To: Design team
Subject: Kick-off, cantilever dual-torch welding workstation

Medium-sized structural steel fabricators can't find enough welders for heavy fillets on beams and frames. We will build them a cantilever welding workstation that travels along the work and runs two automatic torches at once. Steel arrives by overhead crane and stays where it is put down. We plan 30 stations a year, sold at a middle price: cost matters, but lost shifts matter more.

What it must do:
- Each torch covers a field of at least 4.3 m along the bay by 2.1 m across it. Seams lie 0.5 to 1.2 m above the floor, with the torch tilted 45°.
- Tacked parts lie some millimetres off the drawing, so the station finds its seams itself.
- Each torch welds at 500 A, 60% duty. Each arm carries 6 kg.
- It changes ends of its working length within 12 s.
- It lasts 20 years at 50,000 passes a year, indoors, among spatter and grinding dust.

What it must fit:
- 3.8 m clear height under the crane. What stands on the floor takes at most 7.5 m of the bay's length.
- A reinforced concrete floor, 250 mm thick, up to 10 mm out of level. Total mass at most 8.5 t.
- Supply of 380 V three-phase, 65 kW, fused at 125 A; shielding gas from the site.
- Wire of 1.2 mm on ISO 544 S300 spools. One 250 kg drum of stock wire rides along.
- Torch mounts to ISO 9409-1-50-4-M6.
- A two-channel emergency stop that also takes the buyer's fence gate. Fence, torch cleaner and central lubrication are separate orders.

We have the usual machine builder's shop for cutting, forming, welding, machining and painting, with regular suppliers of castings, forgings, extrusions, mouldings, gears, heat treatment and electronics.

# The design

**Getting two torches over the steel**

The crane needs the space above the work, so all the supports stand on one side. A column rides on a floor track and carries a boom across the bay. The track gives the long direction and the boom the short one.

I first think of standing the arms on top of the boom. Their shoulders would then be about 3.4 m up. A seam at 0.5 m, with the torch at 45°, wants the wrist at about 1.05 m, which is 2.4 m below. The arm I have in mind reaches 1.75 m from its shoulder, so the arms hang instead. With the mounting face at 2,400 mm, the shoulder is at 1,765 mm. The wrist must work between 1.05 and 1.75 m, and an 830 mm upper arm with a 900 mm forearm, offset 210 mm, does both within its joint limits.

Both heads could share one side of the boom. Each saddle is about 630 mm wide, so each would lose at least that much travel: 2.4 m becomes under 1.8 m, short of the 2.1 m asked. I put one head on each side. Their weights also balance about the boom when they stand level with each other.

A short lift of 210 mm, all that the hood allows, changes the height without changing the arm's posture. The arms cover the seam heights without it.

**A boom that wants to tip and twist**

I estimate each head at 560 kg: 330 for saddle, lift and hood, 230 for the arm. With both heads out at 4.32 m, the travelling 5 t has a moment of about 87 kN m about the track's centre. The rails are 960 mm apart, so the front one carries 49/2 + 87/0.96 = 115 kN and the rear one pulls up with 66 kN. Four long size 45 roller blocks share each rail, about 29 kN each against a rating of 116 kN.

The whole station weighs 7.3 t. Its weight holds 72 kN x 0.79 m = 56 kN m about the soles' front edge, so it would tip. Ballast at the rear box would have to be about 1.8 t, which makes 9.1 t and breaks the mass limit. I anchor the track with two 20 mm concrete screws in each of 16 soles. The rear box, with power sources and cooler, gives back only about 3 kN m.

The boom is a welded S355 box, 513 mm deep, with 15 mm flanges and 12 mm webs. When one head is in and the other out, 560 kg at 975 mm twists it with 5.4 kN m. Over 2.4 m the closed box turns 0.0002 rad. The same plates as an open I-section would be over 150 times softer in plain torsion. Bending stress is about 13 MPa at the cable opening in the top flange and 20 MPa where the narrower root begins, so stiffness sets the plates.

The column is 545 x 380 mm at its foot and sees about 30 MPa beside the cable openings in its back. Its bending lowers the heads by 87 kN m x 1.86 m / (210 GPa x 0.001 m⁴) x 4.3 m, about 3 mm. The track adds an estimated 2.4 mm.

The track is two 200 x 250 tubes of 16 mm wall. A tube has no bulkheads, so its wall alone carries rail and feet. I estimate 148 MPa at the worst gusset tip.

**Moving 5 t and stopping it**

A ball screw of 40 mm diameter and 5 m length whirls near 200 rpm. At 40 mm lead that is 0.13 m/s, and 4.3 m in 12 s needs 0.36. A rack has no such limit. The track motor gives 17.5 N m; through 20:1 and a 45 mm pinion radius, less losses, that is 7 kN. Stopping 5 t from 0.5 m/s in 90 mm takes 6.9 kN. A sensor slows the drive 150 mm before each end. If that fails, 625 J meets a pair of buffers good for 1,400 J. A drive still pushing at its peak 14 kN adds 980 J over their 70 mm, which is too much, so near the ends its push must be capped at the rated 7 kN. That isn't in the model yet.

On the boom, 150 mm/s through a 20-tooth module 3 pinion and 50:1 puts the motor at 2,400 rpm. Its rated 4 kN is far more than a 560 kg head needs. The head's overhang, about 4 kN m, loads two rails 307 mm apart with 13 kN each, shared by two blocks.

The lift's 5 mm screw gives 7 kN. Even the whole head would weigh only 5.5 kN. The motor's brake holds it without power.

**The hanging arms**

| Axis | Needed, estimated | Rated |
|---|---|---|
| J2, stretched with 6 kg | 970 N m | 1,000 N m |
| J3 | 330 N m | 410 N m |
| J4, wrist bent square | 35 N m | 65 N m |
| J5 | 35 N m | 43 N m |
| J6, payload 100 mm off axis | 6 N m | 25 N m |

J1 stands upright and only accelerates: 1,800 N m peak on about 175 kg m² reaches 203°/s in 0.35 s. J1 to J3 use cycloidal reducers and J4 to J6 strain wave units, all with their own main bearings. J5 also has a ball bearing in the opposite cheek.

The torch cable could hang outside the forearm, but it would catch on frames. I run it through J4 and J6, whose motors sit beside the axis and drive spur pairs. J6 leaves a 26 mm bore for a 24 mm cable.

The spool sits on the turret and the feeder behind the elbow, so the wire's path changes length as the arm moves. A 2,930 mm liner, clamped at both ends, hangs in a free loop. Bent guide tubes turn the loop sideways, off the floor and away from the other arm.

**Making thirty a year**

Plate structures are laser-cut and welded, which needs no tooling. Welding distorts them, so the seats of rails, racks and blocks carry 2 or 3 mm to mill off afterwards. The track frame is stress relieved first. Its rail seats are butted from five lengths, and the frame moves on under the mill for each.

The arm links are hollow and curved, 60 of each a year: enough for sand-casting patterns, too few for dies. Base and turret are iron; upper arm, elbow, forearm and wrist are A356, because their weight loads J2. Their outsides are drafted, and most machined faces carry about 3 mm of stock. Gears are hobbed and hardened with ground bores, and the flanks stay as hobbed. Motors, reducers, guides, racks, chains, feeders and cabinet units are bought.

**Cables, erection and service**

Mains, earth, stop circuit, gas and welding returns come through a floor chain of 200 mm bend radius, 7.7 times the thickest cable. Two chains on the boom serve the heads.

The soles lie loose while the frame is levelled on jack bolts, then the floor is drilled through them. Rails, carriage, column, boom, rear box, cabinets, saddles and arms follow, then hoods and wiring. The J1 motor lifts out through the arm plate, and the rear box's whole back comes off.

**Check against the brief**

- Field: met, 4.8 m by 2.4 m per torch against 4.3 by 2.1. The arm axes stand 1.95 m apart along the track, so the two fields are offset.
- Seam height: missed beside tall work, though the reach is met by geometry. The liner's loop can hang an estimated 0.45 m above the floor, or 0.25 m with the lift down, so its clearance to tall work is to be tested. Beside seams at 1.2 m it would catch, so before release the loop must be held up to clear the steel wherever the arm itself does, with slack left for the whole range of J2 and J3. What holds it, and how that gives and takes up the slack as the arm moves, has still to be worked out; the model has only the free-hanging loop. The hood stops J2 at 125° straight ahead, and the reel limits its backward swing.
- Finding seams: to be tested. A 3D camera on each head must also absorb the sag, which changes as the heads move.
- 500 A at 60%: the power sources are rated for it; heat in the rear box and in the bundled welding cables is to be tested.
- 6 kg payload: to be tested. It holds on estimated masses, but J2 has only 3% in hand at rated torque. The links must be weighed before release, and lightened or J2's drive enlarged if they are heavier.
- Changing ends: met, 4.3 m in about 9 s of the 12 allowed. The last 150 mm at each end of the full travel is left out, because the drive only creeps there.
- Life: met by the guide blocks on estimated loads, to be tested for the rest. I estimate 1.5 million passes for the track welds against 1 million. But if each pass brings the full 148 MPa, a hot-spot class of 100 MPa gives only 2 x (100/148)³ = 0.6 million. The stress range must be worked out before release, and gussets or tube wall thickened if it is too high. If every pass is full length at full outreach, the front blocks run 4,800 km. Blocks of normal length, rated 92 kN, would last (92/29)^(10/3) x 100 = 4,700 km, just short. They would need at least 1.2 x 29 kN x 48^(3/10) = 111 kN; the 1.2 covers estimated masses and uneven sharing. I therefore take the long ones, 187 mm long and 200 mm apart, which last (116/34.8)^(10/3) x 100 = 5,500 km with the same 1.2 on the load. The rear rail has them too, so one spare fits all eight. They can be replaced, but the column's foot and the drive plate cover some of their screws and have to come off first. That would cost shifts, so access to these screws through both plates has still to be drawn, and the column gussets that stand over four of them moved.
- Dust and spatter: rail covers, wipers and sealed reducers; to be tested.
- Height: met, 3,385 mm of 3,800. Floor length: met, 6.53 m of 7.5 with the chain's loop.
- Floor level: met; the jacks let a foot down 10.5 mm, against 10 asked, and can also raise it.
- Mass: 7.3 t of 8.5 by estimate, to be weighed. Anchor pull-out is to be worked out for the worst foot and tested in the buyer's concrete; the screws go 175 mm into its 250 mm.
- Supply: to be tested. I estimate 65 kW and 110 A at 380 V, which is under the fuse but leaves no power in hand. If the peak proves higher, the controllers must keep fast moves and welding apart.
- Wire: S300 spools fit, with their 50.5 mm bore on a 50.2 mm spindle. The drum rides as stock only and feeds no torch.
- Torch mount: met at J6's flange, which has the standard's pattern of four M6 on 50 mm. The bought mount with its collision sensor sits on it through an adapter.
- Emergency stop: two channels with a gate input; stopping distance to be tested.
- Price: not costed; it has to be, at 30 a year, before release.

design.py (build123d, millimetres) builds the pieces and their assembly, and ends with product, the parts list, where each made piece names the folder of its shop programs. Its other words: bodies: what moves as one, the first standing still; joins: how the copies of a body hold; joints: a tree, each at 0 in the pose drawn; stops: copies that meet at the end of a range; couples: gears, screws, belts and cables; cables: drawn only; order: each copy with the way it comes from, and how far; show: about six seconds of the product at work; stands: false if it is held, hung or bolted down; mounted: what a wall, door or bench holds; yearly: how many are made in a year; spec: the ratings, loads, sizes and flows of such a product; drives: what moves each axis; tools: tool points with their payload. Part 1 of 6:

FILE: design.py
"""Cantilever dual-torch welding workstation: floor track, column, boom, two saddles and two inverted six-axis arms."""

import math
from bisect import bisect
from collections import defaultdict, namedtuple
from contextlib import contextmanager
from functools import cache, partial, wraps
from itertools import accumulate
from types import SimpleNamespace

from build123d import *


X, Y, Z = Vector(1, 0, 0), Vector(0, 1, 0), Vector(0, 0, 1)
STANDING = (Align.CENTER, Align.CENTER, Align.MIN)
HANGING = (Align.CENTER, Align.CENTER, Align.MAX)
SIDES = (-1, 1)
CENTRE = ((0, 0),)
PITCH = {3: 0.5, 4: 0.7, 5: 0.8, 6: 1, 8: 1.25, 10: 1.5, 12: 1.75, 16: 2, 20: 2.5, 24: 3}  # ISO 261
CLEAR = {3: 3.4, 4: 4.5, 5: 5.5, 6: 6.6, 8: 9, 10: 11, 12: 13.5, 16: 17.5, 20: 22, 24: 26}  # ISO 273
DRAFT, END_DRAFT = math.tan(math.radians(2)), math.tan(math.radians(1.3))
FIXTURE_D = 7  # holes by which large pieces are screwed to the mill's table
STOCK = 3  # machining allowance on castings
EDGE_BREAK = 0.3  # on cut edges that lie open to the hand
SNUG, BONDED = -0.02, 0.04  # play of a keyed hub or pressed pin, and of a seat with retaining compound
BAR_SKIM, PLATE_SKIM = 3, 2  # milled off the seats of rails, racks and blocks after welding and stress relief

# Track: along y, with y = 0 under the boom
TRACK_L, TRACK_W, TRACK_MID, END_T = 6000, 1200, -2300, 12
BEAM, BEAM_Z = (200, 250, 16, 20), 170  # a hollow section is width, height, wall, corner radius; this wall carries rail and feet without bulkheads
CROSS_MEMBER, CROSS_MEMBER_Z = (250, 150, 6, 12), 160
FEET, FOOT_PITCH, FOOT_Z, FOOT_T, FOOT_W, FOOT_L, SOLE_T, SOLE_X = 8, 805, 48, 20, 175, 230, 25, 685
STUD_X, JACKS, SOLE, ANCHORS = 735, ((745, -95), (655, 95)), (205, 326), ((78, 139), (-40, -139))  # drill and socket reach the anchors past foot and beam
RAIL_X, RAIL_L, RAIL_SEAT, RAIL_PITCH, RAIL_SCREWS = 480, 5775, (60, 40), 105, 55
MODULE, RACK_X, RACK_SIZE, RACK_TEETH, RACK_SEAT, RACK_PITCH, RACK_SCREWS = 3, 350, 40, 630, (90, 15), 124, 48
COVERS, COVER_L, COVER_TOP, COVER_SCREW_Z, COVER_PITCH, COVER_SCREWS_EACH = 4, 1485, 428, 264, 212, 7
SEAT_LENGTHS = {"rail": 5, "rack": 4, "boom": 2}  # seats are butted from lengths, and the weldment is moved on under the mill for each
TRACK_TRAVEL, STRIKER_Y, BUFFER_D, BUFFER_L = (-4700, 100), 440, 40, 30
TRACK_BUFFER_D, TRACK_BUFFER_L, BUFFER_AT = 100, 100, (560, 349)  # a pair takes 1400 J in 70 mm; 5 t at full speed bring 625
LIMIT_X, LIMIT_Y, LIMIT_SENSOR, LIMIT_FLAG, LIMIT_CABLE_X = -396, 56, (40, 40, 66), (60, 300, 15), -300  # from 150 before each buffer the drive only creeps; braking takes 90
BEAM_TOP = BEAM_Z + BEAM[1] / 2
RAIL_Z = BEAM_TOP + RAIL_SEAT[1] - BAR_SKIM

Guide = namedtuple("Guide", "rail_w rail_h screw head sink height gap width body length holes thread")
GUIDE_45 = Guide(45, 38, 12, 20, 17, 60, 9.5, 120, 86, 187, (80, 100), 12)  # ISO 12090-1 size 45, flanged, long
GUIDE_35 = Guide(34, 29, 8, 14, 12, 48, 7.5, 70, 70, 112, (50, 50), 8)  # ISO 12090-1 size 35

# Carriage and column
CARRIAGE_W, CARRIAGE_L, FLANGE_T, WALL_T, WEB_T, BLOCKS_AT = 1180, 1040, 25, 15, 12, (-300, -100, 100, 300)
GIRDER_X, GIRDER_H, COLUMN_TOE = 565, 85, 475  # the column's foot reaches over the front rail, and a girder runs beside each row of blocks
TRACK_TEETH, DRIVE_Y, DRIVE_PLATE_T, GEARBOX_L, GEARBOX_PILOT, GEARBOX_PCD = 30, -385, 20, 230, 130, 165
COLUMN_BACK, COLUMN_FRONT, COLUMN_HALF, COLUMN_KNEE, COLUMN_FLARE, COLUMN_TOP, FLANGE_HALF = -355, 190, 190, 1425, 605, 2300, 280
CARRIAGE_Z = RAIL_Z + GUIDE_45.height - PLATE_SKIM
COLUMN_Z = CARRIAGE_Z + 2 * FLANGE_T
DRIVE_X = RACK_X + MODULE - MODULE * TRACK_TEETH / 2
SHELF_Z, PLINTH, CABINET_BACK, CABINET_D, CABINET_W, CABINET_H, DOOR_D = 905, (100, 50, 8, 12), -510, 540, 740, 590, 22
DRUM_AT, DRUM_Z, DRUM_D, DRUM_H, DRUM_CONE, CRADLE_R, CRADLE = (-85, -490), 790, 515, 770, 305, 260, (35, 135, 60)

# Boom: along x
ROOT_BACK, ROOT_TOP, ROOT_KNEE, ROOT_END = -680, 2850, 714, 1000
BOOM_END, BOOM_LOW, BOOM_TOP, BOOM_HALF, WEB_OUT = 4700, 2272, 2785, 345, 150
BOOM_START, ROOT_Z = ROOT_END + FLANGE_T, COLUMN_TOP + 2 * FLANGE_T
PAD, RACK_PAD, PAD_MID, PAD_L, PAD_PITCH, PAD_SCREWS = (50, 25), (40, 20), 3075, 3000, 80, 38
BOOM_RAILS_Z, BOOM_RACK_Z, BOOM_RACK_TEETH, BOOM_RACK_SCREWS, CROSS_TEETH = (2405, 2712), 2582, 318, 24, 20
CROSS_DRIVE_Z = BOOM_RACK_Z - 18 + MODULE - MODULE * CROSS_TEETH / 2
PANEL_OUT, PANEL_Z, STAY_Z = 340, (2312, 2744), 2640
PANELS = {"long": (1030, 2810, (1110, 1650, 2190, 2730)), "short": (2880, 3430, (2950, 3360))}  # from, to, stays
MULLION_X, TROUGH_X = 2845, (1060, 2760)
BOX_W, BOX_L, BOX_H, BOX_Z, BOX_T, LAMP_AT = 490, 1600, 542, 2340, 10, (-145, 735)
BOX_X = ROOT_BACK - 20 - BOX_W / 2
CHAIN_W, CHAIN_H, BOOM_LOOP, BOOM_CHAIN_Y, TRACK_LOOP, TRACK_CHAIN_X, TRACK_CHAIN_END = 200, 75, 4460, 160, 940, 910, -4300
BOOM_CHAIN_R, TRACK_CHAIN_R = 150 + CHAIN_H / 2, 200 + CHAIN_H / 2  # outside; the thickest cable in each bends at over 7.5 diameters
CHANNEL_T, CHANNEL_L, CHANNELS, CHANNEL_MID, SITE_BOX, SITE_BOX_Y = 3, 1780, 3, -1640, (200, 280, 240), -4560  # the track chain's guide and its fixed end

# Saddle and lift: x from the arm's axis, y outward from the boom's centre
SADDLE_X, CROSS_TRAVEL, LIFT_TRAVEL = 4220, (-2300, 100), (-200, 10)
CARRIER_L, CARRIER_LEG, SADDLE_HALF, SADDLE_T, SADDLE_LOW, DECK_Z, CROSS_BLOCK_X = 480, 150, 313, 20, 2290, 2765, 180
PAD_FACE = WEB_OUT + PAD[1] - BAR_SKIM
CARRIER_IN = PAD_FACE + GUIDE_35.height - PLATE_SKIM
SADDLE_IN = CARRIER_IN + CARRIER_LEG
SLIDE_IN = SADDLE_IN + SADDLE_T + GUIDE_35.height - 2 * PLATE_SKIM
SLIDE_OUT, DECK_TOP = SLIDE_IN + SADDLE_T, DECK_Z + WALL_T
LIFT_RAIL_X, LIFT_RAIL_L, LIFT_RAIL_Z, LIFT_BLOCKS_Z, NUT_Z, SUPPORT_H = 255, 460, 2530, (2565, 2685), 2665, 135
LIFT_STOP, LIFT_STOP_X, LIFT_BUFFER_OUT, LIFT_OVERRUN = (50, 40), 180, 21, 10  # two buffers at each end, between saddle and slide
ARM_OUT, ARM_Z = 975, 2400
HOOD_KNEE, HOOD_END, HOOD_R, HOOD_NOSE, HOOD_NOTCH, HOOD_WAIST, HOOD_LOW = 690, 1510, 80, 2395, 1065, 2310, 2095
POST, POST_X, POST_Y, POST_TOP, POST_TIP, POST_SCREWS_Z = (200, 150, 3, 6), -125, 605, 3385, 130, (2845, 3010, 3175)
CAMERA_POST, CAMERA_POST_Y, CAMERA_POST_Z, CAMERA_BEAM, CAMERA_Z, CAMERA_CABLE_Z = (100, 80, 3, 6), 665, 2085, (100, 80, 5, 10), 2170, 2210

# Arm: x forward, y along the shoulder axis toward its motor, z away from the mounting face
SHOULDER_OUT, SHOULDER_UP, UPPER_ARM, ELBOW_OFFSET, FOREARM = 200, 635, 830, 210, 900
POSE = (-3, 0, 6, 0, 40, 0)
LIMITS = ((-165, 165), (-80, 145), (-145, 75), (-170, 170), (-130, 130), (-360, 360))
BASE_D, BASE_H, BASE_FOOT, BASE_FOOT_T, BASE_BOLTS, BASE_DOWELS = 300, 290, 340, 25, 280, ((80, -154), (80, 154))  # foot
TURRET_D, TURRET_FLOOR, TURRET_WELL = 280, 25, 156
SHOULDER_D, SHOULDER_SEAT, SHOULDER_BACK = 244, -80, 90
CAN_D, CAN_L, CAN_T, CAN_PCD = 190, 242, 2, 212
HUB_OUTSIDE, HUB_FLOOR, HUB_GAP = -174, 22, 3
ELBOW_D, ELBOW_SEAT, ELBOW_BACK = 182, -72, 55
ROLL_D, ROLL_SEAT, ROLL_LIP = 192, 305, 25
FORK_GAP, FORK_W, COVER_T = 90, 168, 26
BELT_SPAN, BELT_SAG, BELT_W, PULLEY_TEETH, PULLEY_D = 322.5, 42, 9, 36, 56.2  # HTD 5M, 825 long
BEND_SEAT, BEND_MOTOR_FACE = 54, 74
YOKE_W, YOKE_GAP, YOKE_FRONT, TWIST_SEAT = 86, 64, 152, 210
ADAPTER_T, TOOL_PCD, TOOL_RIM, TOOL_PILOT, TOOL_RECESS = 14, 50, 63, 31.5, 6  # ISO 9409-1-50-4-M6
SENSOR_D, SENSOR_L, NECK_D, TIP_THREAD, NECK_GRIP = 76, 52, 20, 8, 35
NECK_STRAIGHT, NECK_BEND, NECK_R, NECK_END, NOZZLE_L, NOZZLE_GRIP = 415, 23, 80, 45, 62, 25
REEL_AT, REEL_BACK, REEL_D, REEL_W, REEL_BOSS, REEL_T = (-460, 270), -57, 308, 168, (-125, 56), 15
SPOOL_D, SPOOL_W, SPOOL_BORE = 300, 103, 50.5  # ISO 544 S300: up to 3 narrower, and up to 2.5 wider in the bore
SPUR_MODULE, PINION_TEETH, SPUR_W, SPUR_BACK, GEAR_ROOM = 1.5, 30, 14, 15, 21  # the last two from the reducer's back
TORCH_CABLE_D, FEEDER_NOSE, SENSOR_SOCKET = 24, 170, 12
# Wire liner: a bent guide tube at the tray and one at the feeder turn its loop to the side, off the floor and the other arm
LINER_D, LINER_BORE, LINER_STICKOUT, LINER_LEAD = 4, 2, 2, 100
LINER_GUIDE_D, LINER_GUIDE_WALL, LINER_GUIDE_R, LINER_GUIDE_BEND, LINER_GUIDE_TURN = 8, 1.5, 100, 110, 35
LINER_GUIDE_LEGS, LINER_GUIDE_THREADS, LINER_GUIDE_PITCH = (36, 28), (20, 12), 1  # at its foot, then at its mouth
LINER_GRIP, LINER_NUT = 10, (13, 4)  # thread engaged in eyelet and clamp; the lock nut's flats and height
LINER_LOOP = ((-340, 400, 550), (-120, 690, 610), (30, 930, 780)), ((-130, 1010, -90), (-200, 890, 160), (-310, 600, 250))  # on the turret, then on the elbow

Servo = namedtuple("Servo", "square length pilot pcd screw flange shaft shaft_l")
TRACK_SERVO = Servo(155, 305, 130, 165, 10, 15, 32, 58)  # IEC 60072 FF165
SHOULDER_SERVO = Servo(130, 230, 110, 145, 8, 12, 22, 45)
AXIS_SERVO = Servo(100, 195, 95, 115, 6, 10, 22, 45)
ROLL_SERVO = Servo(60, 125, 50, 70, 4, 7, 14, 30)
WRIST_SERVO = Servo(60, 100, 50, 70, 4, 7, 14, 30)
Reducer = namedtuple("Reducer", "od flange pcd count screw body depth out out_d out_pcd out_count out_screw bore pilot pin")
SWING_GEAR = Reducer(250, 22, 230, 8, 10, 200, 46, 37, 160, 126, 6, 12, 50, 70, 10)
SHOULDER_GEAR = Reducer(200, 22, 182, 8, 10, 160, 85, 37, 136, 104, 8, 12, 0, 60, 10)
ELBOW_GEAR = Reducer(162, 18, 147, 8, 8, 130, 70, 30, 108, 80, 6, 10, 0, 52, 10)
ROLL_GEAR = Reducer(170, 14, 158, 8, 6, 140, 40, 30, 118, 88, 6, 6, 46, 65, 6)
WRIST_GEAR = Reducer(95, 8, 85, 6, 4, 74, 25, 19, 62, 46, 6, 4, 0, 30, 4)
TWIST_GEAR = Reducer(112, 9, 102, 6, 4, 90, 27, 21, TOOL_RIM, TOOL_PCD, 4, 6, 29, TOOL_PILOT, 6)
PILOT_H, PILOT_PLAY, DOWELS, CLAMP_RING_T = 4, 0.03, {4: 12, 6: 16, 10: 24}, 5  # each link sits on a pilot and a diamond pin (diameter: length)
# J4 and J6: the hollow input shaft's end with its screws, the wheel on it, and the standing tube that keeps the cables off it
Hollow = namedtuple("Hollow", "end_d end_l pcd screw teeth tube_d tube_bore")
HOLLOW = {ROLL_GEAR: Hollow(64, 8, 55, 4, 52, 44, 41), TWIST_GEAR: Hollow(42, 6, 35.5, 3, 45, 28, 26)}
SPUR_CENTRES = {g: SPUR_MODULE * (PINION_TEETH + h.teeth) / 2 for g, h in HOLLOW.items()}
INPUT_L, INPUT_GEAR_D, SWING_MOTOR_OFFSET, TUBE_COLLAR, SEAL_CORD, SEAL_Z = 17, 30, 77, 4, 2.5, 8
DRAW_SCREW, DRAW_DEPTH, DRAW_GRIP, INPUT_PLAY = 8, 19, 4, 0.02  # input gears of J1 to J3: screwed to the shaft's centre hole, DIN 332 D M8
HUB_SCREW, HUB_SCREW_L, HUB_ACCESS_D, GEARBOX_HUB_Z, COUPLING_HUBS_Z = 6, 8, 8, 25, (74, 106)  # gearboxes and coupling: keyed sliding fits with a set screw, reached through the case
KEYS = {14: (5, 2.3), 22: (6, 2.8), 32: (10, 3.3), 40: (12, 3.3)}  # shaft: width and depth in the hub, DIN 6885
MOTOR_BEHIND = SPUR_BACK - SPUR_W + WRIST_SERVO.shaft_l
TURRET_UP = BASE_H + SWING_GEAR.out
ROLL_FACE = ROLL_SEAT + ROLL_GEAR.out
ROLL_MOTOR_FACE = ROLL_SEAT - ROLL_GEAR.depth - MOTOR_BEHIND
BELT_SLOPE = math.degrees(math.asin(BELT_SAG / BELT_SPAN))
BEND_MOTOR_X = FOREARM - BELT_SPAN * math.cos(math.radians(BELT_SLOPE))


# ---------------------------------------------------------------- shared features
def ring(pcd, count, start=None, about=(0, 0)):
    """Points on a bolt circle; they straddle the x axis unless a start angle is given."""
    turns = [math.radians((180 / count if start is None else start) + 360 * k / count) for k in range(count)]
    return [(about[0] + pcd / 2 * math.cos(t), about[1] + pcd / 2 * math.sin(t)) for t in turns]


def row(pitch, count, middle=0):
    return [middle + pitch * (k - (count - 1) / 2) for k in range(count)]


def grid(xs, ys):
    return [(x, y) for x in xs for y in ys]


def corners(w, h, about=(0, 0)):
    return grid(row(w, 2, about[0]), row(h, 2, about[1]))


def span(x0, x1, y0, y1, r=0):
    return [(x0, y0, r), (x1, y0, r), (x1, y1, r), (x0, y1, r)]


def window(x, y, w, h, r):
    return span(x - w / 2, x + w / 2, y - h / 2, y + h / 2, r)


def shape_of(outline):
    """A sketch through corners (x, y) or (x, y, radius)."""
    points = [p[:2] for p in outline]
    if sum(a[0] * b[1] - a[1] * b[0] for a, b in zip(points, points[1:] + points[:1])) < 0:
        points.reverse()
    with BuildSketch() as sketch:
        Polygon(*points, align=None)
        for x, y, r in (p for p in outline if len(p) > 2 and p[2]):
            fillet(sketch.vertices().sort_by_distance((x, y, 0))[0], r)
    return sketch.sketch


def plate(outline, t, *holes, windows=()):
    """A flat piece on z = 0. Each of holes is (diameter, points)."""
    blank, openings = shape_of(outline), [shape_of(w) for w in windows]
    with BuildPart() as part:
        with BuildSketch():
            add(blank)
            for opening in openings:
                add(opening, mode=Mode.SUBTRACT)
            for d, points in holes:
                with Locations(*points):
                    Circle(d / 2, mode=Mode.SUBTRACT)
        extrude(amount=t)
    return part.part


def slab(w, h, t, *holes, r=0, windows=()):
    return plate(span(-w / 2, w / 2, -h / 2, h / 2, r), t, *holes, windows=windows)


def tube(section, length):
    """A hollow section (w, h, wall, corner radius), along z from 0."""
    w, h, wall, r = section
    with BuildPart() as part:
        with BuildSketch():
            RectangleRounded(w, h, r)
            RectangleRounded(w - 2 * wall, h - 2 * wall, r - wall, mode=Mode.SUBTRACT)
        extrude(amount=length)
    return part.part


def open_tube(section, length):
    """A tube whose ends a hand can reach."""
    with BuildPart() as part:
        add(tube(section, length))
        chamfer(part.faces().filter_by(Axis.Z).edges(), EDGE_BREAK)
    return part.part


def folded(line, t, r, length):
    """Sheet bent along a line in x and y, with its metal on the left and inside radius r; centred on z = 0."""
    points = [Vector(*p) for p in line]
    ways = [(b - a).normalized() for a, b in zip(points, points[1:])]
    near, far = [], []
    for p, a, b in zip(points, ways[:1] + ways, ways + ways[-1:]):
        q, turn = p + Z.cross(a + b) * (t / (1 + a.dot(b))), a.cross(b).Z
        near.append((p.X, p.Y, 0 if a is b else r + t * (turn > 0)))
        far.append((q.X, q.Y, 0 if a is b else r + t * (turn < 0)))
    profile = shape_of(near + far[::-1])
    with BuildPart() as part:
        extrude(profile, amount=length / 2, both=True)
    return part.part


def rolled(r, t, width, angle=360):
    """A strip with broken edges, rolled about z from +x to an inside radius r."""
    with BuildPart() as part:
        with BuildSketch(Plane.XZ), Locations((r, 0)):
            Rectangle(t, width, align=Align.MIN)
        revolve(axis=Axis.Z, revolution_arc=angle)
        edges = part.faces().filter_by(GeomType.CYLINDER).edges()
        chamfer(edges if angle < 360 else edges.filter_by(GeomType.CIRCLE), EDGE_BREAK)
    return part.part


def cut_edges(blank):
    """Where a sheet's cut faces meet its two sides, screw holes apart: each edge with its flat or bend."""
    beside, skin, found = defaultdict(list), [], []
    for face in blank.faces():
        for edge in face.edges():
            beside[edge].append(face)

    def follow(face):
        skin.append(face)
        for edge in face.edges():
            other, middle = next(f for f in beside[edge] if f != face), edge @ 0.5
            if other.normal_at(middle).dot(face.normal_at(middle)) < 0.99:
                found.extend([(edge, face)] * (not edge.is_closed or edge.length > 100))
            elif other not in skin:
                follow(other)

    for _ in SIDES:
        follow(max((f for f in blank.faces() if f not in skin), key=lambda f: f.area))
    return found


def deburred(make):
    """Breaks the cut edges of a large sheet. Its raw() is the sheet as laser and brake leave it."""
    @wraps(make)
    def broken():
        blank = make()
        with BuildPart() as part:
            add(blank)
            chamfer([edge for edge, _ in cut_edges(part.part)], EDGE_BREAK)
        return part.part
    broken.raw = make
    return broken


def turned(outline, plane=Plane.XY):
    """A solid of revolution about the plane's normal, through corners (radius, height)."""
    half = plane.location * (Plane.XZ * shape_of(outline))
    with BuildPart() as part:
        revolve(half.faces(), Axis(plane.origin, plane.z_dir))
    return part.part


def stepped(steps, bore, edge=0.5):
    """The half section of a turned piece: steps (diameter, top) narrow upward from z = 0, and all ends but the bore's lower one are chamfered."""
    points, z = [(steps[0][0] / 2 - edge, 0)], edge
    for d, top in steps:
        points += [(d / 2, z), (d / 2, top - edge), (d / 2 - edge, top)]
        z = top
    return points + ([(bore / 2 + edge, z), (bore / 2, z - edge), (bore / 2, 0)] if bore else [(0, z), (0, 0)])


def barrel(plane, d, low, high):
    """A cast boss along the pull, drafted both ways from the parting."""
    return turned([(0, low), (d / 2 + low * DRAFT, low), (d / 2, 0), (d / 2 - high * DRAFT, high), (0, high)], plane)


def hub(plane, pull, d, low, high, edge=3):
    """A cast boss or core that lies along the parting; its ends are drafted like a roof."""
    rise = d / 2 * END_DRAFT
    blank = turned([(0, low - rise - 1), (d / 2, low - rise - 1), (d / 2, high + rise + 1, edge + rise), (0, high + rise + 1)], plane)
    roof = shape_of([(low - rise, 0), (low + 3 * rise, -2 * d), (high - 3 * rise, -2 * d), (high + rise, 0), (high - 3 * rise, 2 * d), (low + 3 * rise, 2 * d)])
    roof = Plane(plane.origin - pull * plane.origin.dot(pull), plane.z_dir, plane.z_dir.cross(pull)) * roof
    with BuildPart() as boss:
        add(blank)
        extrude(roof, amount=d, both=True, mode=Mode.INTERSECT)
    return boss.part


def facing(way, x=0, y=0, z=0):
    """A work plane through a point. Its own x is the piece's x, or the piece's y where it looks along x."""
    return Plane((x, y, z), Y if abs(way.X) else X, way)


# A machined feature. Faces, seats and pockets rise from their plane; holes go down into it.
Cut = namedtuple("Cut", "kind plane size depth points clear", defaults=(CENTRE, 0))


def faced(plane, d, height, clear=0):
    return Cut("face", plane, d, height, clear=clear)


def seat(plane, d, height, points=CENTRE, clear=0):
    return Cut("seat", plane, d, height, points, clear)


def pocket(plane, outline, height, kind="pocket"):
    return Cut(kind, plane, outline, height)


def drilled(plane, d, depth, points=CENTRE, kind="drill"):
    return Cut(kind, plane, d, depth, points)


def tapped(plane, m, depth, points=CENTRE):
    return Cut("tap", plane, m, depth, points)


def reamed(plane, d, points):
    """Takes half of a dowel."""
    return drilled(plane, d, DOWELS[d] / 2 + 1, points, "ream")


def land(origin, along, up, length, y0, y1, depth):
    """A guide's seat, milled from end to end; a wall that it leaves is the datum shoulder."""
    return Cut("land", Plane(origin, along, up), span(-length / 2, length / 2, y0, y1), depth)


def zero_mark(way, x=0, y=0, z=0):
    """One on each side of a joint: at its zero they line up and take the mastering fork"""
    return drilled(facing(way, x, y, z).offset(2), 4, 5, kind="mark")


def machined(blank, *cuts):
    outlines = [shape_of(cut.size) if isinstance(cut.size, list) else None for cut in cuts]
    with BuildPart() as part:
        add(blank)
        for cut, outline in zip(cuts, outlines):
            steps = [(cut.size, -cut.depth if cut.kind in ("drill", "mark", "ream", "tap") else cut.depth)]
            if cut.kind == "tap":  # the tap drill runs three pitches deeper
                steps.append((cut.size - PITCH[cut.size], -cut.depth - 3 * PITCH[cut.size]))
            for d, amount in steps:
                with BuildSketch(cut.plane):
                    with Locations(*cut.points):
                        add(outline) if outline else Circle(d / 2)
                extrude(amount=amount, mode=Mode.SUBTRACT)
            if cut.kind == "mark":  # the drill's point
                with Locations(cut.plane.offset(-cut.depth)):
                    Cone(0, cut.size / 2, 0.3 * cut.size, align=HANGING, mode=Mode.SUBTRACT)
    return part.part


def cored(outside, core):
    with BuildPart() as part:
        add(outside)
        add(core, mode=Mode.SUBTRACT)
    return part.part


def joined(*solids):
    with BuildPart() as part:
        for solid in solids:
            add(solid)
    return part.part


def section(x, y0, y1, half, n):
    """A link's outline at x: y0 to y1 wide on the parting, half high to each side, drafted. n: 2 an ellipse, 6 nearly square."""
    y, wide, edges = (y0 + y1) / 2, (y1 - y0) / 2, []
    lean = 1.5 * DRAFT * half
    turns = [k * math.pi / 400 for k in range(401)]
    rise = [math.sin(t) ** (2 / n) if 0 < k < 400 else 0 for k, t in enumerate(turns)]
    for high in (half, -half):
        fine = [Vector(x, y + (wide - lean * r) * math.copysign(abs(math.cos(t)) ** (2 / n), math.cos(t)), high * r) for t, r in zip(turns, rise)]
        run = [0, *accumulate((b - a).length for a, b in zip(fine, fine[1:]))]
        spots = [(bisect(run, s := run[-1] * k / 12) - 1, s) for k in range(1, 12)]
        points = [fine[0], *(fine[i] + (fine[i + 1] - fine[i]) * ((s - run[i]) / (run[i + 1] - run[i])) for i, s in spots), fine[-1]]
        ways = [Vector(0, -lean, way * high).normalized() * (run[-1] / 12) for way in (1, -1)]
        edges.append(Edge.make_spline(points, ways, parameters=list(range(13)), scale=False))
    return Wire(edges)


def link(rows, plane, wall=0, count=14):
    """A smooth solid along the plane's x through rows (x, y0, y1, half, n), lofted at even steps; with wall, the room inside it."""
    rates = [[(v - u) / (b[0] - a[0]) for u, v in zip(a, b)] for a, b in zip(rows, rows[1:])]
    slopes = [rates[0], *([2 * p * q / (p + q) if p * q > 0 else 0 for p, q in zip(a, b)] for a, b in zip(rates, rates[1:])), rates[-1]]
    wires = []
    for x in row((rows[-1][0] - rows[0][0]) / (count - 1), count, (rows[0][0] + rows[-1][0]) / 2):
        k = min(max(bisect([r[0] for r in rows], x) - 1, 0), len(rows) - 2)
        h = rows[k + 1][0] - rows[k][0]
        t = (x - rows[k][0]) / h
        _, y0, y1, half, n = [(1 + 2 * t) * (1 - t) ** 2 * a + t * (1 - t) ** 2 * h * p + t * t * (3 - 2 * t) * b + t * t * (t - 1) * h * q
                              for a, b, p, q in zip(rows[k], rows[k + 1], slopes[k], slopes[k + 1])]
        wires.append(plane.location * section(x, y0 + wall, y1 - wall, half - wall, n))
    return Solid.make_loft(wires)


def keyed(d, play=0):
    """The section of a shaft with its key toward +x, or with play that of the bore that takes it."""
    w, deep = KEYS[d]
    with BuildSketch() as sketch:
        Circle((d + play) / 2)
        Rectangle(d / 2 + deep - (0 if play else 0.3), w, align=(Align.MIN, Align.CENTER))
    return sketch.sketch


def gear_blank(module, teeth, width, bore, play):
    """The half section of a gear before its teeth and keyway; the bore has a lead-in."""
    r, tip = (bore + play) / 2, module * (teeth / 2 + 1)
    return [(r + 0.5, 0), (tip, 0), (tip, width), (r + 0.5, width), (r, width - 0.5), (r, 0.5)]


def toothed(module, teeth):
    """The face of a gear: involute teeth of 20 degrees with 0.05 module of backlash, one on +x."""
    pitch, step = module * teeth / 2, 2 * math.pi / teeth
    base, root, tip = pitch * math.cos(math.radians(20)), pitch - 1.25 * module, pitch + module
    roll = lambda r: math.tan(a := math.acos(min(base / r, 1))) - a
    half = lambda r: (math.pi / 2 - 0.05) / teeth + roll(pitch) - roll(r)
    polar = lambda r, turn: Vector(r * math.cos(turn), r * math.sin(turn))
    radii, edges = row((tip - max(base, root)) / 4, 5, (tip + max(base, root)) / 2), []
    for turn in (k * step for k in range(teeth)):
        edges += [Edge.make_spline([polar(r, turn + s * half(r)) for r in radii]) for s in SIDES]
        edges += [Edge.make_line(polar(root, turn + s * half(root)), polar(base, turn + s * half(base))) for s in SIDES if base > root]
        edges += [Edge.make_line(polar(tip, turn - half(tip)), polar(tip, turn + half(tip))), Edge.make_line(polar(root, turn + half(root)), polar(root, turn + step - half(root)))]
    return Face(Wire.combine(edges)[0])


def spur_gear(module, teeth, width, bore, play):
    """A pinion with a keyed bore."""
    face, hole, r = toothed(module, teeth), keyed(bore, play), (bore + play) / 2
    with BuildPart() as gear:
        extrude(face, amount=width, dir=Z)
        extrude(hole, amount=width, mode=Mode.SUBTRACT)
        with Locations(Plane.XY, facing(-Z, z=width)):
            Cone(r + 0.5, r - 0.5, 1, align=STANDING, mode=Mode.SUBTRACT)
    return gear.part


# ---------------------------------------------------------------- parts list
S355, S235, DC01, GEAR_STEEL = "structural steel S355", "mild steel S235", "steel DC01", "alloy steel 42CrMo4"
IRON, A356, AL6061, STAINLESS = "cast iron", "aluminium A356", "aluminium 6061-T6", "stainless steel 303"
ORANGE, AMBER, BLACK, GRAPHITE, SILVER = "#ff6410 paint", "#f57d1e paint", "#262626 paint", "#3c3e42 paint", "#c4c7cc paint"
PIECES, MAKERS = {}, {}


def listed(name, entry, make, *sizes):
    PIECES[name], MAKERS[name] = entry, (make, sizes)
    return name


def piece(entry):
    def register(make):
        folder, make = make.__name__.removeprefix("make_"), cache(make)
        listed(folder.replace("_", " ").capitalize(), entry if "bought" in entry else {"folder": folder, **entry}, make)
        return make
    return register


def unit(text, finish, grams, threads=(), material="steel", **more):
    return {"bought": text, "material": material, "finish": finish, "grams": grams, "threads": list(threads), **more}


def made(material, finish, **more):
    return piece({"material": material, "finish": finish, **more})


def bought(*what, **more):
    return piece(unit(*what, **more))


def threads(m, points, start, end, plane=Plane.XY, male=False, pitch=None):
    ends = lambda p, z: [round(v, 3) for v in plane.from_local_coords((*p, z))]
    return [{"male": male, "d": m, "pitch": pitch or PITCH[m], "from": ends(p, start), "to": ends(p, end)} for p in points]


def solid(name):
    make, sizes = MAKERS[name]
    return make(*sizes)


# ---------------------------------------------------------------- standard parts
HEADS = {3: (5.5, 2.5), 4: (7, 3), 5: (8.5, 4), 6: (10, 5), 8: (13, 6), 10: (16, 8), 12: (18, 10), 16: (24, 14), 20: (30, 17)}  # head, key
HEXAGONS = {6: (10, 4, 5.2), 8: (13, 5.3, 6.8), 20: (30, 12.5, 18), 24: (36, 15, 21.5)}  # flats, head, nut


@cache
def make_cap_screw(m, length):
    with BuildPart() as screw:
        Cylinder(HEADS[m][0] / 2, m, align=STANDING)
        Cylinder(m / 2, length, align=HANGING)
        with BuildSketch(Plane.XY.offset(m)):
            RegularPolygon(HEADS[m][1] / 2, 6, major_radius=False)
        extrude(amount=-0.55 * m, mode=Mode.SUBTRACT)
    return screw.part


@cache
def make_button_screw(m, length):
    with BuildPart() as screw:
        Cone(0.875 * m, 0.5 * m, 0.55 * m, align=STANDING)
        Cylinder(m / 2, length, align=HANGING)
        with BuildSketch(Plane.XY.offset(0.55 * m)):
            RegularPolygon(m / 3, 6, major_radius=False)
        extrude(amount=-m / 3, mode=Mode.SUBTRACT)
    return screw.part


@cache
def make_bolt(m, length):
    with BuildPart() as bolt:
        with BuildSketch():
            RegularPolygon(HEXAGONS[m][0] / 2, 6, major_radius=False)
        extrude(amount=HEXAGONS[m][1])
        Cylinder(m / 2, length, align=HANGING)
    return bolt.part


@cache
def make_stud(m, length):
    with BuildPart() as stud:
        Cylinder(m / 2, length, align=HANGING)
    return stud.part


@cache
def make_dowel(d, length):
    return turned(stepped([(d, length)], 0))


@cache
def make_diamond_pin(d, length):
    """Its head is relieved along x and bears on two lands, so it clocks a piece that something else centres."""
    shank, r = DOWELS[d] / 2, (d - PILOT_PLAY) / 2
    head, rhombus = turned([(0, shank - 1), (r, shank - 1), (r, length - 0.5), (r - 0.5, length), (0, length)]), shape_of([(0.3 * d, 0), (0, 0.75 * d), (-0.3 * d, 0), (0, -0.75 * d)])
    foot = make_dowel(d - SNUG, shank)
    with BuildPart() as pin:
        add(head)
        extrude(rhombus, amount=length, mode=Mode.INTERSECT)
        add(foot)
    return pin.part


@cache
def make_nut(m, flats, height):
    with BuildPart() as nut:
        with BuildSketch():
            RegularPolygon(flats / 2, 6, major_radius=False)
            Circle(m / 2, mode=Mode.SUBTRACT)
        extrude(amount=height)
    return nut.part


@bought("rubber buffer 40 x 30, stud M8", "black rubber", 70, threads(8, CENTRE, 0, -12, male=True), "rubber")
def make_buffer():
    return turned([(0, -12), (4, -12), (4, 0), (BUFFER_D / 2, 0), (BUFFER_D / 2, BUFFER_L, 2), (0, BUFFER_L)])


@bought("cellular polyurethane crane buffer 100 x 100, 700 J, stud M12", "black rubber", 550, threads(12, CENTRE, 0, -22, male=True), "rubber")
def make_track_buffer():
    return turned([(0, -22), (6, -22), (6, 0), (TRACK_BUFFER_D / 2, 0), (TRACK_BUFFER_D / 2, TRACK_BUFFER_L, 8), (0, TRACK_BUFFER_L)])


@bought("concrete screw anchor 20 x 200, hexagon 30", "blackened steel", 140)
def make_floor_anchor():  # its length and mass in the floor are left off
    return make_bolt(20, SOLE_T)


def rail_bar(g, length, play):
    w, n, h = g.rail_w / 2 + play, 0.37 * g.rail_w + play, g.rail_h
    half = [(w, 0), (w, 0.45 * h + play), (n, 0.58 * h + play), (n, 0.68 * h - play), (w, 0.8 * h - play), (w, 0.95 * h + play), (w - 0.05 * h, h + play)]
    profile = Plane.YZ * shape_of(half + [(-y, z) for y, z in half[::-1]])
    with BuildPart() as bar:
        extrude(profile, amount=length / 2, both=True)
    return bar.part


@cache
def make_rail(g, length, pitch, count):
    holes = grid(row(pitch, count), [0])
    return machined(rail_bar(g, length, 0), seat(Plane.XY, CLEAR[g.screw], g.rail_h, holes), seat(facing(Z, z=g.rail_h - g.sink), g.head, g.sink, holes))


@cache
def make_guide_block(g):
    way = rail_bar(g, g.length + 2, 0.06)
    with BuildPart() as block:
        with Locations((0, 0, g.height)):
            Box(0.72 * g.length, g.body, g.height - g.gap, align=HANGING)
            Box(0.72 * g.length, g.width, 22, align=HANGING)
        with Locations((0, 0, g.gap)):  # end caps and wipers
            Box(g.length, g.body - 2, g.height - g.gap - 2, align=STANDING)
        add(way, mode=Mode.SUBTRACT)
        with Locations(*[(x, y, g.height) for x, y in corners(*g.holes)]):
            Hole(g.thread / 2, 2 * g.thread - 2)
    return block.part


@cache
def make_rack(teeth, width, depth, hole_y, pitch, count):
    """Along x with a tooth gap at x = 0; the tips lie on y = 0 and point to -y."""
    step, lean = math.pi * MODULE, MODULE * math.tan(math.radians(20))
    gap = [(-step / 4 - lean, 0), (1.25 * lean - step / 4, 2.25 * MODULE), (step / 4 - 1.25 * lean, 2.25 * MODULE), (step / 4 + lean, 0)]
    half, holes = step * teeth / 2, grid(row(pitch, count), [hole_y])
    outline = [(-half, 0), *[(x + u, v) for x in row(step, teeth - 1) for u, v in gap], (half, 0), (half, depth), (-half, depth)]
    with BuildPart() as rack:
        extrude(Face(Wire.make_polygon(outline)), amount=width, dir=Z)
        with Locations(*[(x, y, width) for x, y in holes]):
            CounterBoreHole(5, 7.5, 12)  # M8, ISO 273 coarse
    return rack.part


def fluted(square, pcd, screw, z0, z1, flanges):
    """A square case with its corners relieved for the flange screws, except over the flanges (from, to)."""
    across = 2 * (pcd / math.sqrt(8) - 0.9 * screw - 0.5)
    with BuildPart() as case:
        with BuildSketch(Plane.XY.offset(z0)):
            Rectangle(square, across)
            Rectangle(across, square)
        extrude(amount=z1 - z0)
        for low, high in flanges:
            with BuildSketch(Plane.XY.offset(low)):
                Rectangle(square, square)
                Circle(pcd / 2 + 1.3 * screw, mode=Mode.INTERSECT)
            extrude(amount=high - low)
    return case.part


def servo_rooms(m):
    """Rotor, brake and encoder: diameter, from, to"""
    return [(round(d * m.square), -round(a * m.length), -round(b * m.length)) for d, a, b in ((0.56, 0.56, 0.1), (0.72, 0.74, 0.6), (0.5, 0.96, 0.87))]


@cache
def make_servo_stator(m):
    """The flange seats on z = 0 and the shaft points to +z."""
    neck, (rotor, *others) = -round(0.85 * m.length), servo_rooms(m)
    frame = fluted(m.square, m.pcd, m.screw, -m.length + 4 if m is TRACK_SERVO else neck, 0, [(-m.flange, 0)])
    with BuildPart() as stator:
        add(frame)
        Cylinder(m.pilot / 2 - 0.02, 3, align=STANDING)
        with Locations((0, 0, neck)):
            Cylinder(0.38 * m.square, m.length + neck, align=HANGING)
            with Locations(*grid([0.38 * m.square], row(0.3 * m.square, 2))):  # keyed power and encoder sockets
                Box(0.22 * m.square, 0.22 * m.square, 0.12 * m.length, align=HANGING)
        if m is TRACK_SERVO:  # cooling ribs, terminal box and plugs
            with Locations((0, 0, -150)), PolarLocations(m.square / 2, 4), GridLocations(1, 26, 1, 3):
                Box(12, 12, 240, mode=Mode.SUBTRACT)
            with Locations((m.square / 2 + 34, 10, -250)):
                Box(70, 100, 90)
            with Locations(*[(x, 0, -m.length) for x in row(50, 2)]):
                Cylinder(15, 45, align=HANGING)
        for d, low, high in [(rotor[0] + 1, rotor[1] - 0.1, rotor[2] + 0.1), *others, (m.shaft + 0.06, others[1][1], 3)]:
            with Locations((0, 0, low)):
                Cylinder(d / 2, high - low, align=STANDING, mode=Mode.SUBTRACT)
        with Locations(*ring(m.pcd, 4)):
            Hole(CLEAR[m.screw] / 2, m.flange)
    return stator.part


def with_key(shaft, d, low, high):
    key = Plane.XY.offset(low) * keyed(d)
    with BuildPart() as part:
        add(shaft)
        extrude(key, amount=high - low)
    return part.part


def with_keyway(blank, d, low, high, play):
    bore = Plane.XY.offset(low) * keyed(d, play)
    with BuildPart() as part:
        add(blank)
        extrude(bore, amount=high - low, mode=Mode.SUBTRACT)
    return part.part


def with_hub_bore(blank, d, low, high, *heights):
    """A keyed sliding fit, with a set screw from -y at each height."""
    return machined(with_keyway(blank, d, low, high, INPUT_PLAY), seat(facing(-Y), HUB_SCREW, 2 * d, grid([0], heights)))


def hub_threads(d, outside, *heights):
    return threads(HUB_SCREW, grid([0], heights), outside / 2, d / 2, facing(-Y))


@cache
def make_servo_rotor(m):
    (d, low, high), _, encoder = servo_rooms(m)
    r = m.shaft / 2
    shaft = turned([(0, encoder[1] + 1), (r, encoder[1] + 1), (r, low), (d / 2, low), (d / 2, high), (r, high), (r, 12), (0, 12)])
    return machined(with_key(shaft, m.shaft, 12, m.shaft_l), *[drilled(facing(Z, z=m.shaft_l), DRAW_SCREW, DRAW_DEPTH)] * (m.shaft == AXIS_SERVO.shaft))


@cache
def make_servo_ring(m, which):
    """The brake (1) or the encoder (2) round the rotor's shaft."""
    d, low, high = servo_rooms(m)[which]
    return turned(span(m.shaft / 2 + 0.3, d / 2, low, high))


def motor_face(plane, m):
    """Where a servo bolts to a bought unit."""
    return [drilled(plane, m.pilot, 4), drilled(plane, m.screw, 2 * m.screw, ring(m.pcd, 4))]


def motor_threads(plane, m):
    return threads(m.screw, ring(m.pcd, 4), 0, -2 * m.screw, plane)


SWING_PLATE_T, SWING_PLATE_SCREWS, SWING_PLATE_DOWELS = 12, corners(60, 110, (10, 0)), grid([10], row(110, 2))


def output_disc(g, play):
    """A reducer's output with the ridge of its main bearing."""
    r = g.out_d / 2 + play
    return turned([(0, -play), (r, -play), (r, 4 - play), (r + 3, 4 - play), (r + 3, 10 + play), (r, 10 + play), (r, g.out - 0.5), (r - 0.5, g.out), (0, g.out)])


def output_depth(g):
    return min(2 * g.out_screw + 3, g.out - 4)


@cache
def make_reducer_case(g, motor, offset):
    """The flange seats on z = 0, the spigot lies below and the output above."""
    r = g.body / 2 - (0.06 if g.body > 120 else 0.04)
    case = turned([(0, -g.depth), (r - 1, -g.depth), (r, 1 - g.depth), (r, 0), (g.od / 2, 0), (g.od / 2, g.flange), (r, g.flange), (r, g.out - 3), (r - 1, g.out - 2), (0, g.out - 2)])
    cuts = [seat(Plane.XY, CLEAR[g.screw], g.flange, ring(g.pcd, g.count)), *(motor_face(facing(-Z, z=-g.depth), motor) if motor else [])]
    cuts += [drilled(Plane.XY, g.bore + 6.1, g.depth)] * bool(g.bore) + [drilled(Plane.XY, INPUT_GEAR_D + 0.1, g.depth, [(-offset, 0)])] * (g not in HOLLOW)
    cuts += [seat(facing(Z, z=-g.depth), 8, 16, SWING_PLATE_SCREWS), reamed(facing(-Z, z=-g.depth), 6, SWING_PLATE_DOWELS)] * bool(offset)
    return machined(cored(case, output_disc(g, 0.05)), *cuts)


def output_pin(g):
    return [(g.out_pcd / 2, 0)]


def spigot(d, plane):
    r = (d - PILOT_PLAY) / 2
    return turned([(0, 0), (r, 0), (r, PILOT_H - 0.7), (r - 0.7, PILOT_H), (0, PILOT_H)], plane)


@cache
def make_reducer_output(g):
    """With a pilot spigot; that of J6 is the tool flange and has the standard's recess instead."""
    face, tool = facing(Z, z=g.out), g is TWIST_GEAR
    cuts = [drilled(face, g.out_screw, output_depth(g), ring(g.out_pcd, g.out_count)), reamed(face, g.pin, output_pin(g))] + [drilled(face, g.pilot, TOOL_RECESS)] * tool
    if g in HOLLOW:  # it steadies the guard tube's end and seals on it
        d = HOLLOW[g].tube_d
        cuts += [seat(Plane.XY, d + 0.2, g.out + PILOT_H), seat(facing(Z, z=SEAL_Z - 1.7), d + 1.64 * SEAL_CORD, 3.4)]
    elif g.bore:
        cuts.append(seat(Plane.XY, g.bore, g.out + PILOT_H))
    return machined(output_disc(g, 0) if tool else joined(output_disc(g, 0), spigot(g.pilot, face)), *cuts)


@cache
def make_tube_seal(g):
    with BuildPart() as seal, Locations((0, 0, SEAL_Z)):
        Torus((HOLLOW[g].tube_d + 0.82 * SEAL_CORD) / 2, SEAL_CORD / 2)
    return seal.part


def motor_flange_z(g):
    """Where the motor's flange lies under a cycloidal reducer."""
    return -g.depth - SWING_PLATE_T * (g is SWING_GEAR)


@cache
def make_input_gear(g):
    """It comes loose with its reducer. The floor of its bore is drawn against the end of the motor's shaft."""
    r, floor, hole, well = INPUT_GEAR_D / 2, motor_flange_z(g) + AXIS_SERVO.shaft_l, CLEAR[DRAW_SCREW] / 2, 7
    blank = turned([(hole, 5 - g.depth), (r, 5 - g.depth), (r, -1.5), (r - 1, -0.5), (well, -0.5), (well, floor + DRAW_GRIP), (hole, floor + DRAW_GRIP)])
    return with_keyway(blank, AXIS_SERVO.shaft, -g.depth, floor, INPUT_PLAY)


def input_end(g):
    return facing(-Z, z=-g.depth - HOLLOW[g].end_l)


def wheel_screws(g):
    return ring(HOLLOW[g].pcd, 6)


@cache
def make_hollow_input(g):
    h, r = HOLLOW[g], g.bore / 2
    end, back = -g.depth - h.end_l, -g.depth - 0.1
    shaft = turned([(r, end), (h.end_d / 2 - 0.5, end), (h.end_d / 2 - 0.01, end + 0.5), (h.end_d / 2 - 0.01, back), (r + 3, back), (r + 3, -0.5), (r, -0.5)])
    return machined(shaft, drilled(input_end(g), h.screw, h.end_l - 1.5, wheel_screws(g)))


@cache
def make_solid_input(g):
    return with_key(turned(span(0, INPUT_GEAR_D / 2, -g.depth - 4, -0.5)), WRIST_SERVO.shaft, -g.depth - INPUT_L, -g.depth)


@cache
def make_pulley(bore):
    with BuildPart() as pulley:
        with BuildSketch():
            Circle(PULLEY_D / 2)
            with PolarLocations(PULLEY_D / 2 - 0.5, PULLEY_TEETH):
                Circle(1.55, mode=Mode.SUBTRACT)
        extrude(amount=BELT_W + 4)
        Cylinder(PULLEY_D / 2 + 2.4, 1.5, align=STANDING)
    return with_keyway(pulley.part, bore, 0, BELT_W + 4, BONDED)


@bought("timing belt HTD 5M, 9 wide, 825 long", "black rubber", 26, material="rubber")
def make_wrist_belt():  # teeth left off
    with BuildPart() as belt:
        with BuildSketch(), Locations((BELT_SPAN / 2, 0)):
            SlotCenterToCenter(BELT_SPAN, PULLEY_D + 3.5)
            SlotCenterToCenter(BELT_SPAN, PULLEY_D, mode=Mode.SUBTRACT)
        extrude(amount=BELT_W)
    return belt.part


@cache
def make_bearing_ring(inside, outside, width):
    return turned(span(inside / 2, outside / 2, 0, width))

def gearbox_shaft(d, end, play=0):
    """A planetary gearbox's output shaft with the collar between its bearings."""
    r = d / 2 + play
    return turned([(0, -36 - play), (r, -36 - play), (r, -28 - play), (r + 12, -28 - play), (r + 12, play - 8), (r, play - 8), (r, end), (0, end)])


TRACK_GEARBOX, TRACK_MOTOR_FACE = "planetary gearbox size 142, 20 to 1, 650 N m", facing(-Z, z=-GEARBOX_L)
CROSS_GEARBOX, CROSS_MOTOR_FACE = "right-angle planetary gearbox size 90, 50 to 1, 160 N m", facing(X, 85, 0, -65)
CROSS_GEARBOX_SCREWS, TRACK_HUB_D, CROSS_HUB_D, CROSS_HUB_L = corners(100, 100), 50, 40, 48
Stub = namedtuple("Stub", "d start shoulder end screw plate")  # a shaft ends 0.5 inside its pinion, so that the end plate clamps
TRACK_STUB, CROSS_STUB = Stub(40, 16, 82, 123.5, 16, (56, 6)), Stub(22, 6, 18, 45.5, 8, (32, 4))


def stub_thread(stub):
    return threads(stub.screw, CENTRE, stub.end, stub.end - 2.25 * stub.screw)


def with_stub(shaft, stub):
    keyed_shaft = with_key(joined(shaft, turned(span(0, stub.d / 2 + 4, stub.start, stub.shoulder))), stub.d, stub.shoulder, stub.end)
    return machined(keyed_shaft, drilled(facing(Z, z=stub.end), stub.screw, 2.25 * stub.screw))


@bought(TRACK_GEARBOX, "aluminium", 19000, motor_threads(TRACK_MOTOR_FACE, TRACK_SERVO))
def make_track_gearbox():
    case = joined(fluted(142, GEARBOX_PCD, 10, 60 - GEARBOX_L, 0, [(-12, 0)]), turned(span(0, GEARBOX_PILOT / 2 - 0.02, -1, 15)),
                  fluted(TRACK_SERVO.square + 4, TRACK_SERVO.pcd, 10, -GEARBOX_L, 60 - GEARBOX_L, [(-GEARBOX_L, 30 - GEARBOX_L)]))
    return machined(cored(case, gearbox_shaft(40, 20, 0.05)), drilled(Plane.XY, CLEAR[10], 12, ring(GEARBOX_PCD, 4)),
                    *motor_face(TRACK_MOTOR_FACE, TRACK_SERVO), drilled(TRACK_MOTOR_FACE, TRACK_HUB_D + 0.1, GEARBOX_L - 36), seat(facing(-Y, z=GEARBOX_HUB_Z - GEARBOX_L), HUB_ACCESS_D, 90))


@bought(TRACK_GEARBOX, "bright steel", 2000, stub_thread(TRACK_STUB))
def make_track_gearbox_output():
    return with_stub(gearbox_shaft(40, 20), TRACK_STUB)


@bought(TRACK_GEARBOX, "bright steel", 1500, hub_threads(TRACK_SERVO.shaft, TRACK_HUB_D, GEARBOX_HUB_Z))
def make_track_gearbox_input():
    return with_hub_bore(turned(span(0, TRACK_HUB_D / 2, 5, GEARBOX_L - 36.3)), TRACK_SERVO.shaft, 0, TRACK_SERVO.shaft_l + 1, GEARBOX_HUB_Z)


@bought(CROSS_GEARBOX, "black steel", 6500, motor_threads(CROSS_MOTOR_FACE, AXIS_SERVO))
def make_cross_gearbox():
    with BuildPart() as case:
        Box(120, 120, 10, align=HANGING)
        Cylinder(45, 112, align=HANGING)
        Cylinder(34.8, 5, align=STANDING)
        with Locations(CROSS_MOTOR_FACE):
            Cylinder(36, 85, align=HANGING)
            Box(AXIS_SERVO.square, AXIS_SERVO.square, 15, align=HANGING)
    return machined(cored(case.part, gearbox_shaft(22, 10, 0.05)), drilled(Plane.XY, CLEAR[8] + 1, 10, CROSS_GEARBOX_SCREWS), drilled(Plane.XY, 22.1, 55),
                    *motor_face(CROSS_MOTOR_FACE, AXIS_SERVO), drilled(CROSS_MOTOR_FACE, INPUT_GEAR_D + 0.1, 105), drilled(CROSS_MOTOR_FACE, CROSS_HUB_D + 0.1, CROSS_HUB_L + 1),
                    seat(facing(-Z, *CROSS_MOTOR_FACE.offset(-GEARBOX_HUB_Z).origin), HUB_ACCESS_D, 40))


@bought(CROSS_GEARBOX, "bright steel", 700, stub_thread(CROSS_STUB))
def make_cross_gearbox_output():
    return with_stub(joined(gearbox_shaft(22, 10), turned(span(0, 10, -49.7, -30))), CROSS_STUB)


@bought(CROSS_GEARBOX, "bright steel", 400, hub_threads(AXIS_SERVO.shaft, CROSS_HUB_D, GEARBOX_HUB_Z))
def make_cross_gearbox_input():
    blank = joined(turned(span(0, INPUT_GEAR_D / 2, 5, 104)), turned(span(0, CROSS_HUB_D / 2, 5, CROSS_HUB_L)))
    return with_hub_bore(blank, AXIS_SERVO.shaft, 0, AXIS_SERVO.shaft_l + 1, GEARBOX_HUB_Z)


BALL_SCREW, LIFT_LEAD, LIFT_MOTOR_FACE = "ball screw 32 x 5 with nut and angular contact bearing support, thread 370 long, 18.8 kN", 5, facing(Z, z=SUPPORT_H)
SUPPORT_SCREWS, NUT_SCREWS = corners(148, 80), ring(65, 4)


def screw_journal(play):
    r = 11 + play
    return turned([(0, -6), (r, -6), (r, 12 - play), (26 + play, 12 - play), (26 + play, 42 + play), (r, 42 + play), (r, 62), (0, 62)])


@bought(BALL_SCREW, "zinc steel", 6500, motor_threads(LIFT_MOTOR_FACE, AXIS_SERVO))
def make_lift_bearing_support():
    case = joined(slab(185, 110, 15, (CLEAR[8], SUPPORT_SCREWS), r=5), slab(106, 106, SUPPORT_H, r=8))
    return machined(cored(case, screw_journal(0.05)), *motor_face(LIFT_MOTOR_FACE, AXIS_SERVO), drilled(LIFT_MOTOR_FACE, 70, SUPPORT_H - 55),
                    seat(facing(-Y), HUB_ACCESS_D, 60, grid([0], COUPLING_HUBS_Z)))


@bought(BALL_SCREW, "bright steel", 2700, threads(32, CENTRE, -5, -375, male=True, pitch=LIFT_LEAD))
def make_lift_ball_screw():
    return with_key(joined(screw_journal(0), turned(span(0, 16, -375, -5))), 22, 62, 86)


@bought(BALL_SCREW, "grey steel", 750, threads(32, CENTRE, 12, -40, pitch=LIFT_LEAD) + threads(8, NUT_SCREWS, 0, 12))
def make_lift_ball_nut():
    return machined(turned([(16.03, -40), (25, -40), (25, 0), (40, 0), (40, 12), (16.03, 12)]), seat(Plane.XY, 8, 12, NUT_SCREWS))


@bought("disc coupling 50 x 58, keyed bores 22, 30 N m", "aluminium", 260, hub_threads(22, 50, *COUPLING_HUBS_Z), "aluminium")
def make_lift_coupling():
    return with_hub_bore(turned([(0, 63), (25, 63), (25, 85), (21, 85), (21, 91), (25, 91), (25, 121), (0, 121)]), 22, 63, 121, *COUPLING_HUBS_Z)


@cache
def make_chain(r, lower, upper, moving):
    """A closed drag chain that loops round x = 0 at outside radius r: the run that lies still, or the loop with the upper run."""
    with BuildPart() as chain:
        for wall, mode in ((0, Mode.ADD), (6, Mode.SUBTRACT)):
            with BuildSketch(Plane.XZ):
                with Locations((0, r)):
                    Circle(r - wall)
                    Circle(r - CHAIN_H + wall, mode=Mode.SUBTRACT)
                    Rectangle(r, 2 * r, align=(Align.MAX, Align.CENTER), mode=Mode.SUBTRACT)
                for length, z in ((lower, CHAIN_H / 2), (upper, 2 * r - CHAIN_H / 2)):
                    with Locations((0, z)):
                        Rectangle(length, CHAIN_H - 2 * wall, align=(Align.MAX, Align.CENTER))
            extrude(amount=CHAIN_W / 2 - 2 * wall, both=True, mode=mode)
        split(bisect_by=Plane.XY.offset(CHAIN_H + 0.5 + 0.5 * moving), keep=Keep.TOP if moving else Keep.BOTTOM)
        with BuildSketch(*[Plane.XZ.offset(s * CHAIN_W / 2 - 5) for s in SIDES]):  # the gaps between links
            with Locations(*grid(range(-50, -int(upper if moving else lower), -100), [2 * r - CHAIN_H / 2 if moving else CHAIN_H / 2])):
                Rectangle(8, CHAIN_H + 2)
            with Locations((0, r)), PolarLocations(r - CHAIN_H / 2, 4, -22.5, 120):
                Rectangle(CHAIN_H + 2, 8)
        extrude(amount=10, mode=Mode.SUBTRACT)
        for x, y in chain_screws(upper if moving else lower):
            with Locations((x, y, 2 * r - CHAIN_H if moving else 0)):
                Cylinder(CLEAR[6] / 2, CHAIN_H, align=STANDING, mode=Mode.SUBTRACT)
                with Locations((0, 0, 6)):
                    Cylinder(9, CHAIN_H, align=STANDING, mode=Mode.SUBTRACT)
    return chain.part


def chain_screws(length):
    return grid([25 - length], row(150, 2))


@cache
def make_panel_unit(w, h, depth):
    """A cabinet unit on two ears, with vents and a row of plugs."""
    with BuildPart() as case:
        Box(w, h + 30, 4, align=STANDING)
        Box(w, h, depth, align=STANDING)
        with Locations((0, -h / 2 + 20, depth)):
            Box(w - 16, 22, 12, align=STANDING)
        with Locations((0, 20, depth)), GridLocations(1, 14, 1, int(h / 28)):
            Box(w - 20, 5, 8, mode=Mode.SUBTRACT)
        with GridLocations(1, h + 16, 1, 2):
            Cylinder(CLEAR[5] / 2, 4, align=STANDING, mode=Mode.SUBTRACT)
    return case.part


@bought("inductive sensor 24 V, 40 x 40, range 20", GRAPHITE, 200)
def make_limit_sensor():
    """It stands on two ears and senses with its whole end face"""
    w, h, _ = LIMIT_SENSOR
    return joined(slab(w, h + 30, 4, (CLEAR[5], slot_screws(0, 0, *LIMIT_SENSOR))), slab(*LIMIT_SENSOR))


@cache
def make_welding_unit(w, length, h):
    with BuildPart() as case:
        Box(w, length, h, align=STANDING)
        fillet(case.edges().filter_by(Axis.Y).group_by(Axis.Z)[-1], 20)
        with Locations(*[(s * w / 2, 0, z) for s in SIDES for z in row(30, 6, h / 2)]):  # louvres
            Box(10, length - 80, 12, mode=Mode.SUBTRACT)
        with Locations(*corners(w - 60, length - 60)):
            Cylinder(4, 25, align=STANDING, mode=Mode.SUBTRACT)
    return case.part


Fan = namedtuple("Fan", "square depth pitch screw")
CABINET_FAN, BOX_FAN = Fan(120, 32, 105, 4), Fan(280, 80, 240, 6)
CABLE_WINDOW = (170, 110, 40)


@cache
def make_fan(fan):
    """Its blades, behind the guards, are left off"""
    case = slab(fan.square, fan.square, fan.depth, r=6, windows=[window(0, y, 0.74 * fan.square, 6, 0) for y in row(11, int(fan.square / 13))])
    return machined(case, seat(Plane.XY, fan.screw, 3 * fan.screw, corners(fan.pitch, fan.pitch)))


@bought("split cable entry with strain relief, cut-out 170 x 110", "black rubber", 160, material="rubber")
def make_cable_entry():  # the inserts that grip each cable are left off
    w, h, r = CABLE_WINDOW
    rim = lambda more, z, t: Pos(0, 0, z) * plate(window(0, 0, w + 2 * more, h + 2 * more, r + more), t, windows=[window(0, 0, w - 6, h - 6, r - 3)])
    return joined(rim(1, -5, 3), rim(0, -2, 2), rim(10, 0, 6))


@bought("weld stud M6 for earthing, with nut and toothed washer", "bare steel", 8, material=S235)
def make_earth_stud():
    return turned([(0, 0), (7, 0), (7, 3), (5, 3), (5, 9), (3, 9), (3, 12), (0, 12)])


PANEL_THREAD = threads(22, CENTRE, 0, -16, male=True, pitch=1.5)


@bought("signal lamp 24 V 3 W, red, 45 x 240, M22 foot", "#e8303a plastic", 250, PANEL_THREAD, "PC")
def make_signal_lamp():
    return turned([(0, -16), (11, -16), (11, 0), (24, 0), (24, 245, 4), (0, 245)])


SWITCH = (70, 100, 75)


@bought("main switch 3-pole 400 V 125 A with earth terminal, for door mounting", "grey plastic", 400, threads(22, CENTRE, 0, 15, pitch=1.5), "PA6")
def make_main_switch():
    return machined(slab(*SWITCH, r=3), seat(Plane.XY, 22, 15), seat(Plane.XY, 20.2, 39))


@bought("lockable handle for a main switch, M22", "#55585c plastic", 120, PANEL_THREAD, "PA6")
def make_main_switch_handle():
    return joined(turned([(0, -40), (10, -40), (10, -16), (11, -16), (11, 0), (32, 0), (30, 14, 3), (0, 14)]), Pos(0, 0, 10) * slab(90, 16, 32, r=7))


LOCK, HINGE, HINGE_AXIS, DOOR_SWING, TONGUE_Z = "quarter-turn cabinet lock M22 with tongue", "weld-on lift-off hinge 12 x 56 with stop, 30 kg a pair", 7, 120, -27


@bought(LOCK, "chrome", 160, PANEL_THREAD, "zinc")
def make_door_latch():
    return machined(joined(turned(span(0, 11, -16, 0)), slab(28, 115, 8, r=6)), drilled(Plane.XY, 10.1, 16))


@bought(LOCK, "chrome", 70, PANEL_THREAD, "zinc")
def make_door_lock():
    return turned([(0, 0), (5.05, 0), (5.05, -16), (11, -16), (11, 0), (15, 0), (13, 7), (0, 7)])


@bought(LOCK, "zinc steel", 40)
def make_lock_tongue():
    return joined(turned(span(0, 5, TONGUE_Z - 1, 0)), Pos(0, 0, TONGUE_Z - 3) * plate(span(-55, 9, -9, 9, 6), 3))


@bought(HINGE, "zinc steel", 40, material=S235)
def make_hinge_pin_half():
    lug = Pos(0, 0, HINGE_AXIS) * Rot(0, DOOR_SWING, 0) * Pos(0, 0, -4) * plate([(0, -12), (0, -1), (-7, -1), (-7, 12), (-13, 12), (-13, -12)], 4)
    return joined(turned([(0, -28), (6, -28), (6, 0), (3.5, 0), (3.5, 20, 1), (0, 20)], facing(Y, z=HINGE_AXIS)), plate(span(1, 14, -28, -1), 3), lug)
